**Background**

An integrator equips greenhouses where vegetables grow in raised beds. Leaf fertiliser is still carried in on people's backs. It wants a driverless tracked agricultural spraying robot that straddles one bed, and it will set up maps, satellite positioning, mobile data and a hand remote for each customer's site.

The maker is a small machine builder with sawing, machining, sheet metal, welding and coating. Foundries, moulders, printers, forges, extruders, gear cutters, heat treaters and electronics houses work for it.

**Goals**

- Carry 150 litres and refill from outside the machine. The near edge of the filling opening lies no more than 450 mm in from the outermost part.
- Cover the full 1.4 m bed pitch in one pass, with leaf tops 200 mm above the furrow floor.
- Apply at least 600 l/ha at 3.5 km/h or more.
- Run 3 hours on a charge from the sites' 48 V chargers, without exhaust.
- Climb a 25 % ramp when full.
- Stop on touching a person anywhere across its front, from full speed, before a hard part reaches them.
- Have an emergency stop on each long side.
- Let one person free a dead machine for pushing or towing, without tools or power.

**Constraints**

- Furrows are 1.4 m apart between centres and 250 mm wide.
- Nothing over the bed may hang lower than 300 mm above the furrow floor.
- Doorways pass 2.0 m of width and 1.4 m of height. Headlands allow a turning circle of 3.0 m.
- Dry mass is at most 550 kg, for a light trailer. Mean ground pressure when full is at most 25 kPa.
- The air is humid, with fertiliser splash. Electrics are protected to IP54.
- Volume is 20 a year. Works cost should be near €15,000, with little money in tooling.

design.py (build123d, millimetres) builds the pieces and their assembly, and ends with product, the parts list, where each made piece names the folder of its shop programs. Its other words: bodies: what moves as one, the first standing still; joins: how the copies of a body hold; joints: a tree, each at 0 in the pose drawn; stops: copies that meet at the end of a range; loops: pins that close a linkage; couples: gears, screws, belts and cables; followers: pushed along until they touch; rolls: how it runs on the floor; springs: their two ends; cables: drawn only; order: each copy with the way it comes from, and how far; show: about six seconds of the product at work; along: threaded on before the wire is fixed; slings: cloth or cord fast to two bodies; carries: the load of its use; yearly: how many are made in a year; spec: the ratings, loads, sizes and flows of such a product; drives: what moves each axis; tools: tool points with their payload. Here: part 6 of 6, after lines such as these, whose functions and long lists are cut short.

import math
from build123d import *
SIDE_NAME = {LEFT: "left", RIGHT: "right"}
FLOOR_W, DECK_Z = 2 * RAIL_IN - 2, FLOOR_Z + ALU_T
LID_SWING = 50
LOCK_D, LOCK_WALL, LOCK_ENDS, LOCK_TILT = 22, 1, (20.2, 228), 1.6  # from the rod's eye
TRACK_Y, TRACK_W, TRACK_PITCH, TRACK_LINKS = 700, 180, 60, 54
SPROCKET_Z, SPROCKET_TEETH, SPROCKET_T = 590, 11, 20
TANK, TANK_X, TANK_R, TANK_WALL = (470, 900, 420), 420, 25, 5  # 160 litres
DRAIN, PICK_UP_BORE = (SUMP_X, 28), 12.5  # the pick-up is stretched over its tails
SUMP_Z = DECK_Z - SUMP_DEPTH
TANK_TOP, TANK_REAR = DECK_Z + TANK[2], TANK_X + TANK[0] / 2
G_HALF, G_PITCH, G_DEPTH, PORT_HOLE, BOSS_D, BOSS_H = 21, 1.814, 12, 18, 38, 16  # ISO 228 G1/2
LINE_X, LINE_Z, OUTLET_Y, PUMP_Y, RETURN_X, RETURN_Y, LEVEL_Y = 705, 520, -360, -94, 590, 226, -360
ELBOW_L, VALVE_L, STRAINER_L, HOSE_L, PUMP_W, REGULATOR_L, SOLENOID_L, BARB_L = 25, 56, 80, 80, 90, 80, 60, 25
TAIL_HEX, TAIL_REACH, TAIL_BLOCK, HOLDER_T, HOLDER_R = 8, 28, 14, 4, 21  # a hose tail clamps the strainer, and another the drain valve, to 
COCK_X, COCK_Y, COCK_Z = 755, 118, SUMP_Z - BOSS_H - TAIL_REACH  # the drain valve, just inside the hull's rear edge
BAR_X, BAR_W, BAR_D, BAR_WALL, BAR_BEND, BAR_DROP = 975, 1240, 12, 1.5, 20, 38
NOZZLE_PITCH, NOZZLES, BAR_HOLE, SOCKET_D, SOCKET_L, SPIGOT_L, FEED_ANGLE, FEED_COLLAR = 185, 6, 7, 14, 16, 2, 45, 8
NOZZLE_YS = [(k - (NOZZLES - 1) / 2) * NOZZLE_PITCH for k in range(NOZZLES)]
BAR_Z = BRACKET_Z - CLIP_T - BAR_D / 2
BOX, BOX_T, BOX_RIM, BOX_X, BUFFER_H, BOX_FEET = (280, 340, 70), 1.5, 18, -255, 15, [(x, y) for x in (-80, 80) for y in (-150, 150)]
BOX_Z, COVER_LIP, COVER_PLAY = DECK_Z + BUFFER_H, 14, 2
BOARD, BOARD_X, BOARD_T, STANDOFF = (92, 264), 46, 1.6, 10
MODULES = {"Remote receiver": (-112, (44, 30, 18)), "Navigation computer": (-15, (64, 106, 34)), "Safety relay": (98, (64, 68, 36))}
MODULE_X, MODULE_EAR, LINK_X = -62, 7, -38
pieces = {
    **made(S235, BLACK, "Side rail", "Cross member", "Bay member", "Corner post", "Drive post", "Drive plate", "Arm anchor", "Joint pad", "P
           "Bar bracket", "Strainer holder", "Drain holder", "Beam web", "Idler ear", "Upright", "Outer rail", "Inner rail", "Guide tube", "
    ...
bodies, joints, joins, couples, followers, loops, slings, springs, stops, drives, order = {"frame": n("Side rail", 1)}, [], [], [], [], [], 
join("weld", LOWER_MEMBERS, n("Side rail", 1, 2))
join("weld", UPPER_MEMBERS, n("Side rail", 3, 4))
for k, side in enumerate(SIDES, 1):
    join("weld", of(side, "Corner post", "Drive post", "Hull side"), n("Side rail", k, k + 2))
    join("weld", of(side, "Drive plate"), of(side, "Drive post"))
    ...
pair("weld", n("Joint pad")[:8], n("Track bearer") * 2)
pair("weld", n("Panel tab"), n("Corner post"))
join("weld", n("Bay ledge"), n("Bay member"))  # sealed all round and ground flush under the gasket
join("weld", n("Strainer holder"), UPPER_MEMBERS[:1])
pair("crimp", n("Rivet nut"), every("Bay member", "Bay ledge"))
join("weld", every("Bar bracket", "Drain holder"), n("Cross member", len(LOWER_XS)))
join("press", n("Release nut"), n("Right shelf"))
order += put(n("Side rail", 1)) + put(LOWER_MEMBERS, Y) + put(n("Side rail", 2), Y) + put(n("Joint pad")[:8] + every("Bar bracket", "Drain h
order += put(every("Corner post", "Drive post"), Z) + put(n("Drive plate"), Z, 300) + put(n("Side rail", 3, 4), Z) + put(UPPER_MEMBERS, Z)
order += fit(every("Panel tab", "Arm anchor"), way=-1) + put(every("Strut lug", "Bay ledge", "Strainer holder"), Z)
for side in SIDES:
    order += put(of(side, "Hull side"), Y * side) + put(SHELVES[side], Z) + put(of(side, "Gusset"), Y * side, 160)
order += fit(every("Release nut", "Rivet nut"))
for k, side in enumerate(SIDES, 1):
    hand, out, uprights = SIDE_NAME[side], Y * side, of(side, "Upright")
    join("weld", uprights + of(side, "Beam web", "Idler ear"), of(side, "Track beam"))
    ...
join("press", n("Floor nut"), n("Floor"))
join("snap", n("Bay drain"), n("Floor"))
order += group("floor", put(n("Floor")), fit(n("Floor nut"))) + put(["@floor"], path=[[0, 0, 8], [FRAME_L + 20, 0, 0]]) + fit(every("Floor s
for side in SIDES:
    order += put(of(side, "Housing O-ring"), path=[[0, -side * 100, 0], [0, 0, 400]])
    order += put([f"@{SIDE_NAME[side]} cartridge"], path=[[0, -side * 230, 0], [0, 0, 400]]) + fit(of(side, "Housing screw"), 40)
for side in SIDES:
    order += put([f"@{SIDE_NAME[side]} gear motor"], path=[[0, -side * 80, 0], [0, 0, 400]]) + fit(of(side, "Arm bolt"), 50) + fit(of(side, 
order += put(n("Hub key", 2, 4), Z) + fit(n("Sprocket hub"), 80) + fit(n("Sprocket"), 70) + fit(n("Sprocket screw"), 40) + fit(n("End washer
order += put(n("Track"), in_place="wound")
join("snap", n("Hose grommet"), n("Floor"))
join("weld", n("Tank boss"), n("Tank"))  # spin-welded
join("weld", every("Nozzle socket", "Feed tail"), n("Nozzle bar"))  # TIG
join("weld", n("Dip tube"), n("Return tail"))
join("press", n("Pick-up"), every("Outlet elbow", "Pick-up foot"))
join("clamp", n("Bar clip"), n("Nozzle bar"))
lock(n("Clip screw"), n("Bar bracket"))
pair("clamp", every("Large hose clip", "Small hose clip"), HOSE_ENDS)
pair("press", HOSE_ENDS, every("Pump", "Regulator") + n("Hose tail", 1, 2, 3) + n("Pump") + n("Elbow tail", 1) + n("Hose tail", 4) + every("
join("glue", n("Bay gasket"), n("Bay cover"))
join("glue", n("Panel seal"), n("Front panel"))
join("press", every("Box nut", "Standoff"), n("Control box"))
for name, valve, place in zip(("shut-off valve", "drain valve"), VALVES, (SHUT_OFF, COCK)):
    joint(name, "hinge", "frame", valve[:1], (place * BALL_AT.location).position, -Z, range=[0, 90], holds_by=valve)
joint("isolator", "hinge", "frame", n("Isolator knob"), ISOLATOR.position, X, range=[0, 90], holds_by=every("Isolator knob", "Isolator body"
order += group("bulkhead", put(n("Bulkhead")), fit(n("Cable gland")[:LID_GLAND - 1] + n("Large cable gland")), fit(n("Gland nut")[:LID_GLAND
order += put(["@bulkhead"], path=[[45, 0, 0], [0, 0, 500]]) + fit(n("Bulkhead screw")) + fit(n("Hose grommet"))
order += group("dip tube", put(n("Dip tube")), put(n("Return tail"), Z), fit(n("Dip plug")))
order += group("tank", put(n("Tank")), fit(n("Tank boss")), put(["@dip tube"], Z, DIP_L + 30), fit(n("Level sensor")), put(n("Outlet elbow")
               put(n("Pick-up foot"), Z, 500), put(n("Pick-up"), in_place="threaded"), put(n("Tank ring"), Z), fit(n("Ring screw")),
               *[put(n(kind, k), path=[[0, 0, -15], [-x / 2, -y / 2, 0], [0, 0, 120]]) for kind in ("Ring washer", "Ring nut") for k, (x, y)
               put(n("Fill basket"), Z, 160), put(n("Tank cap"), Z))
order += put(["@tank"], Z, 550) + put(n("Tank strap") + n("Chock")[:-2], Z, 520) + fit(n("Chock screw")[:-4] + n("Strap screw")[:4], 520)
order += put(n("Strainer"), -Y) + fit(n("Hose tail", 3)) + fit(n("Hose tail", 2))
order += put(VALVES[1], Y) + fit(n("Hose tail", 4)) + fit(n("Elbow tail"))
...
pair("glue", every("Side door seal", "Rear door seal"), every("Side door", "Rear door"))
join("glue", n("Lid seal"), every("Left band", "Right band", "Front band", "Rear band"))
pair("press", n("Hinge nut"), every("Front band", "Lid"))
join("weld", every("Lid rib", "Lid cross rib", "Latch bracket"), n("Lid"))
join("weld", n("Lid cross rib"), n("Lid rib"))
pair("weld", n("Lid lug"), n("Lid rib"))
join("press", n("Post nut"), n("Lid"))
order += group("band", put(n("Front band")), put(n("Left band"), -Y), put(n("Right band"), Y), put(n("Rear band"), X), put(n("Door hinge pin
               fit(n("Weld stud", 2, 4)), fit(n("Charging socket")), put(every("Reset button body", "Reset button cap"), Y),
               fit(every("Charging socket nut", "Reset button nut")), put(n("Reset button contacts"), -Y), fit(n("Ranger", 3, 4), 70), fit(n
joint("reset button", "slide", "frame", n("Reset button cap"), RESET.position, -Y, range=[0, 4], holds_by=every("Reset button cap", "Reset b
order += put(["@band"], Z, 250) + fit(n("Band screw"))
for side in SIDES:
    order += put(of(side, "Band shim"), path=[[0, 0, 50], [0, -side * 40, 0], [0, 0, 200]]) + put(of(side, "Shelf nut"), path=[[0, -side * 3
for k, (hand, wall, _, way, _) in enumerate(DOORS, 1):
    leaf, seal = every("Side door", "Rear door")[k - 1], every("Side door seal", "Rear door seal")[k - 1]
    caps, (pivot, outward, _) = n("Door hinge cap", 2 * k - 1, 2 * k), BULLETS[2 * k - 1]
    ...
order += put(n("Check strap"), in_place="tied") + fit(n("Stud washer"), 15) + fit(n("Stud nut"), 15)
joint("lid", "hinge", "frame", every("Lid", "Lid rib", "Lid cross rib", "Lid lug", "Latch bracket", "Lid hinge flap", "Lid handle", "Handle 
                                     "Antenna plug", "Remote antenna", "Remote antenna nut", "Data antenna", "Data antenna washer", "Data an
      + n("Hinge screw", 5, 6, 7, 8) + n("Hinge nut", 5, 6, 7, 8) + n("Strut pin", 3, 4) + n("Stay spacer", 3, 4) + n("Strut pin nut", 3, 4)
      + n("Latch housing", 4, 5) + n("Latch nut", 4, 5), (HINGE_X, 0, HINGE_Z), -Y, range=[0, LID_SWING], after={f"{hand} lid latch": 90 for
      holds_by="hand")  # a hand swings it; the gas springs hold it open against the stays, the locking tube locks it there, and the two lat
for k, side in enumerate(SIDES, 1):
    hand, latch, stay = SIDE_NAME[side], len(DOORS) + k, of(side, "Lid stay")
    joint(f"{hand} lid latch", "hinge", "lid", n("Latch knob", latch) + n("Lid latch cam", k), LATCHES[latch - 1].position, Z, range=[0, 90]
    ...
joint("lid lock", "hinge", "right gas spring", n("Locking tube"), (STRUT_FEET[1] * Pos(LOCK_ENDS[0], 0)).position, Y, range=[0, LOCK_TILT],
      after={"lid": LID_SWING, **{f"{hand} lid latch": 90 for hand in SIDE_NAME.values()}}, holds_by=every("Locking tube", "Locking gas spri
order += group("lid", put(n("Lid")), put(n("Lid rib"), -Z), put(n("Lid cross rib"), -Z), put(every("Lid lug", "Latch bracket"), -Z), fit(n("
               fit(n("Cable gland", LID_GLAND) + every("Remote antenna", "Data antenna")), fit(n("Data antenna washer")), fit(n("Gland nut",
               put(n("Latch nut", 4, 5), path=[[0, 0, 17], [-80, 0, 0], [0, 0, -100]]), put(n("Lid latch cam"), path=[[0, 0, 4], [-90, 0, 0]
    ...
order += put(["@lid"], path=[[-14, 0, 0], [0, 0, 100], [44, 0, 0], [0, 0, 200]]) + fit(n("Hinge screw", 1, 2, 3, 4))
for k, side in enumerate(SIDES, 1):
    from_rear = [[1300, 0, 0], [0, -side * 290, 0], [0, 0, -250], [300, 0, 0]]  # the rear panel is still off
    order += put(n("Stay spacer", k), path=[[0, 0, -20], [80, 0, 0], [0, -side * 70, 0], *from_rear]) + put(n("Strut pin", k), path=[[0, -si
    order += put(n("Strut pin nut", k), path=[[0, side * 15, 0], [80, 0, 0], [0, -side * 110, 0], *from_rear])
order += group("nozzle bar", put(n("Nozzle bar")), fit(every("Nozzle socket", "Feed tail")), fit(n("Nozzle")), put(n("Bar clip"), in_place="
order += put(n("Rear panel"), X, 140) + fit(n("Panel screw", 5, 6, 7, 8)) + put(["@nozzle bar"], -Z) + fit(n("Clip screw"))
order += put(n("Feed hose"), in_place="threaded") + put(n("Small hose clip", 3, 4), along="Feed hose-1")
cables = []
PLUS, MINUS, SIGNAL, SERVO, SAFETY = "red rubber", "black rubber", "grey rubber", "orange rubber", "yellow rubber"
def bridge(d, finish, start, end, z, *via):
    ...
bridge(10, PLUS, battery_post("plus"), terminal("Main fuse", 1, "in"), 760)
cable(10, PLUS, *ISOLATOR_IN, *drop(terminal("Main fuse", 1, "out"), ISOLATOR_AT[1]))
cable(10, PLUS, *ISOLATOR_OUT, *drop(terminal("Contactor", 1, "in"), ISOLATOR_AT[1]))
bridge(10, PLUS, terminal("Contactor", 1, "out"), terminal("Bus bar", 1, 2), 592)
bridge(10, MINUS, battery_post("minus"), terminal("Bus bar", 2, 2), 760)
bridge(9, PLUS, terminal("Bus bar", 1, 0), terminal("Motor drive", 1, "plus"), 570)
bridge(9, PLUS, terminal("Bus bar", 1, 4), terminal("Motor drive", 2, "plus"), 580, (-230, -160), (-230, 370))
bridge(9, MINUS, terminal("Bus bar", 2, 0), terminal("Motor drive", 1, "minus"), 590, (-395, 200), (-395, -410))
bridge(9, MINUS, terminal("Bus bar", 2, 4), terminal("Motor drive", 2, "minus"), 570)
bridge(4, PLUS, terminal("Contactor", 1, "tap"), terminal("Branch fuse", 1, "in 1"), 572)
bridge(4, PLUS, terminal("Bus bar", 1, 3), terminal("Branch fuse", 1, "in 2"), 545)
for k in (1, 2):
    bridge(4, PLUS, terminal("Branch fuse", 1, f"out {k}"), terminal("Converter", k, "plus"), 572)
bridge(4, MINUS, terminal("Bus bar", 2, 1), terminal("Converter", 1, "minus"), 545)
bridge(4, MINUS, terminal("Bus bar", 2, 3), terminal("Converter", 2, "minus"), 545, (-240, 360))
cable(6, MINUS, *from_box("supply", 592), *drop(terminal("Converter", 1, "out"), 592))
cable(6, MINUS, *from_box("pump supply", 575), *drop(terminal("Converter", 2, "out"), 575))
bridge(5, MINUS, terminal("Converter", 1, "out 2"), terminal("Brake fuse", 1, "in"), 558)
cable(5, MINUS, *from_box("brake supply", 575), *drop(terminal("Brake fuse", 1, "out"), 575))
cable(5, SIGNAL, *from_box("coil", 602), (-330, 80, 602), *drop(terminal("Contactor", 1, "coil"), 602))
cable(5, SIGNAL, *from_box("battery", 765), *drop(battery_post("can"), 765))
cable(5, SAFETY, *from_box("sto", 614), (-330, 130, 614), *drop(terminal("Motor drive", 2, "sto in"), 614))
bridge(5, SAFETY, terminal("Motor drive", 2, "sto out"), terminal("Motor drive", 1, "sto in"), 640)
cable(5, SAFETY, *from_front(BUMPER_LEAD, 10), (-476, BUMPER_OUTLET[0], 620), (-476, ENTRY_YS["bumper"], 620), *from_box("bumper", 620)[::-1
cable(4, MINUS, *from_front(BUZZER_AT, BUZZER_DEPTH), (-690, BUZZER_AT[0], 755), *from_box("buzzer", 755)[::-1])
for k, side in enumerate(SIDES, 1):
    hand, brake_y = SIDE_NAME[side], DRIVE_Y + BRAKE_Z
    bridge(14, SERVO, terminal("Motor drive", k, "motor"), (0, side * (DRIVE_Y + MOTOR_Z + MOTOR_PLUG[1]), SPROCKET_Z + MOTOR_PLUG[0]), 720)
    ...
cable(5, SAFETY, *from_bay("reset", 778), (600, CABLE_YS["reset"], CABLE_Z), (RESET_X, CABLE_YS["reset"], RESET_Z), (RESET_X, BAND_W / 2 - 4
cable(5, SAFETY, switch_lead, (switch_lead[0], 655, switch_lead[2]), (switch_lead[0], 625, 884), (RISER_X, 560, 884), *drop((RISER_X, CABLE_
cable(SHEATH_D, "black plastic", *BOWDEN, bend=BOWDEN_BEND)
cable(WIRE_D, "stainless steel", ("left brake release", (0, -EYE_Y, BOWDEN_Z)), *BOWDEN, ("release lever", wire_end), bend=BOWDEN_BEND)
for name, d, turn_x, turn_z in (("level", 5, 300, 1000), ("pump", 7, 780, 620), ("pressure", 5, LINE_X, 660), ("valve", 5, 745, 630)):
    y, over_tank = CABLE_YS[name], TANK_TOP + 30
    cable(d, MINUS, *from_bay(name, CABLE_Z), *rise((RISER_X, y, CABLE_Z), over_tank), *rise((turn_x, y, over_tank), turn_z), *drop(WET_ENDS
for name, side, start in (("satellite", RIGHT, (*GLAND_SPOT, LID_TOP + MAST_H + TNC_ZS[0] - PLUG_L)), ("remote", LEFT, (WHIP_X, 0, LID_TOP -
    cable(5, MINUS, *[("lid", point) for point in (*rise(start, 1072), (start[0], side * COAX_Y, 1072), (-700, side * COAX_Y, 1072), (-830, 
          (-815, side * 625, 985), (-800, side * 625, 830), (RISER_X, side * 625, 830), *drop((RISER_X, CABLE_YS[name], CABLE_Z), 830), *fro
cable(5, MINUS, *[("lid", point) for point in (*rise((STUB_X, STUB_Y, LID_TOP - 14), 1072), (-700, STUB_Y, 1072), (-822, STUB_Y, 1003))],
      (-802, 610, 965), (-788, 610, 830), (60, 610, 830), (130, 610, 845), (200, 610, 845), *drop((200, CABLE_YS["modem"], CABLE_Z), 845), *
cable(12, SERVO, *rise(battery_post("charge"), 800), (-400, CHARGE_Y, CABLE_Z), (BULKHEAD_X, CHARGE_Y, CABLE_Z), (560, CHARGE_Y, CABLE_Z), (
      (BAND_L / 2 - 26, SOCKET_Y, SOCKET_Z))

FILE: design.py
for y, (length, _, height) in MODULES.values():
    bridge(4, SIGNAL, (BOX_X + MODULE_X + length / 2 - 10, y, BOX_Z + BOX_T + height + 3), (BOX_X + BOARD_X + LINK_X, y, BOX_Z + STANDOFF + BOARD_T + 6), BOX_Z + 56)
for name, x in (("Remote receiver", -12), ("Navigation computer", 0)):
    bridge(4, SAFETY, *[(BOX_X + MODULE_X + x, y, BOX_Z + BOX_T + size[2]) for y, size in (MODULES[name], MODULES["Safety relay"])], BOX_Z + 56)

SHOW_TURNS = 3
OPENING = [({"rear latch": 90}, 0.15), ({"rear door": 90}, 0.4), ({"left lid latch": 90, "right lid latch": 90}, 0.15), ({"lid": LID_SWING}, 0.9), ({"lid lock": LOCK_TILT}, 0.1)]  # to fill the tank
product = {
    "name": "Tracked greenhouse spraying robot",
    "yearly": 20,
    "pieces": pieces, "bodies": bodies, "joins": joins, "joints": joints, "couples": couples, "followers": followers, "loops": loops, "slings": slings,
    "springs": springs, "stops": stops, "drives": drives, "cables": cables, "order": order,
    "rolls": {"along": [-1, 0, 0], "wheels": []},
    "tools": [{"on": "Tank-1", "at": [TANK_X, 0, DECK_Z + TANK[2] / 2], "payload_kg": 150}],
    "carries": [{"on": ["Tank-1"], "newtons": 1470}],
    "show": [
        {"move": {"left sprocket": 360 * SHOW_TURNS, "right sprocket": 360 * SHOW_TURNS, "roll": SHOW_TURNS * SPROCKET_TEETH * TRACK_PITCH}, "seconds": 2.5, "steady": True},
        *[{"move": move, "seconds": seconds} for move, seconds in OPENING],
        *[{"move": dict.fromkeys(move, 0), "seconds": seconds} for move, seconds in OPENING[::-1]],
        {"move": {"left sprocket": 0, "right sprocket": 0, "roll": 0}, "seconds": 2, "steady": True},
    ],
    "spec": {
        "grams": 400000,
        "volts": 48, "run_hours": 3,
        "ip": 54,  # of the electrics' bay; the wet bay is open below, and drains through its floor
        "flows": [{"of": "water", "bar": 3, "in": [TANK_REAR + BOSS_H, OUTLET_Y, LINE_Z], "out": [BAR_X, NOZZLE_YS[0], BAR_Z - BAR_D / 2 - SOCKET_L],
                   "open": {"shut-off valve": 0}, "shut": {"shut-off valve": 90}, "bore": 3},
                  {"of": "water", "bar": 0.05, "in": [*DRAIN, SUMP_Z - BOSS_H], "out": [COCK_X, COCK_Y + VALVE_L + TAIL_REACH, COCK_Z - TAIL_BLOCK - BARB_L + 2],
                   "open": {"drain valve": 90}, "shut": {"drain valve": 0}, "bore": 8}],
        "loads": [{"joint": f"{hand} sprocket", "newton_metres": 270} for hand in SIDE_NAME.values()],
    },
}
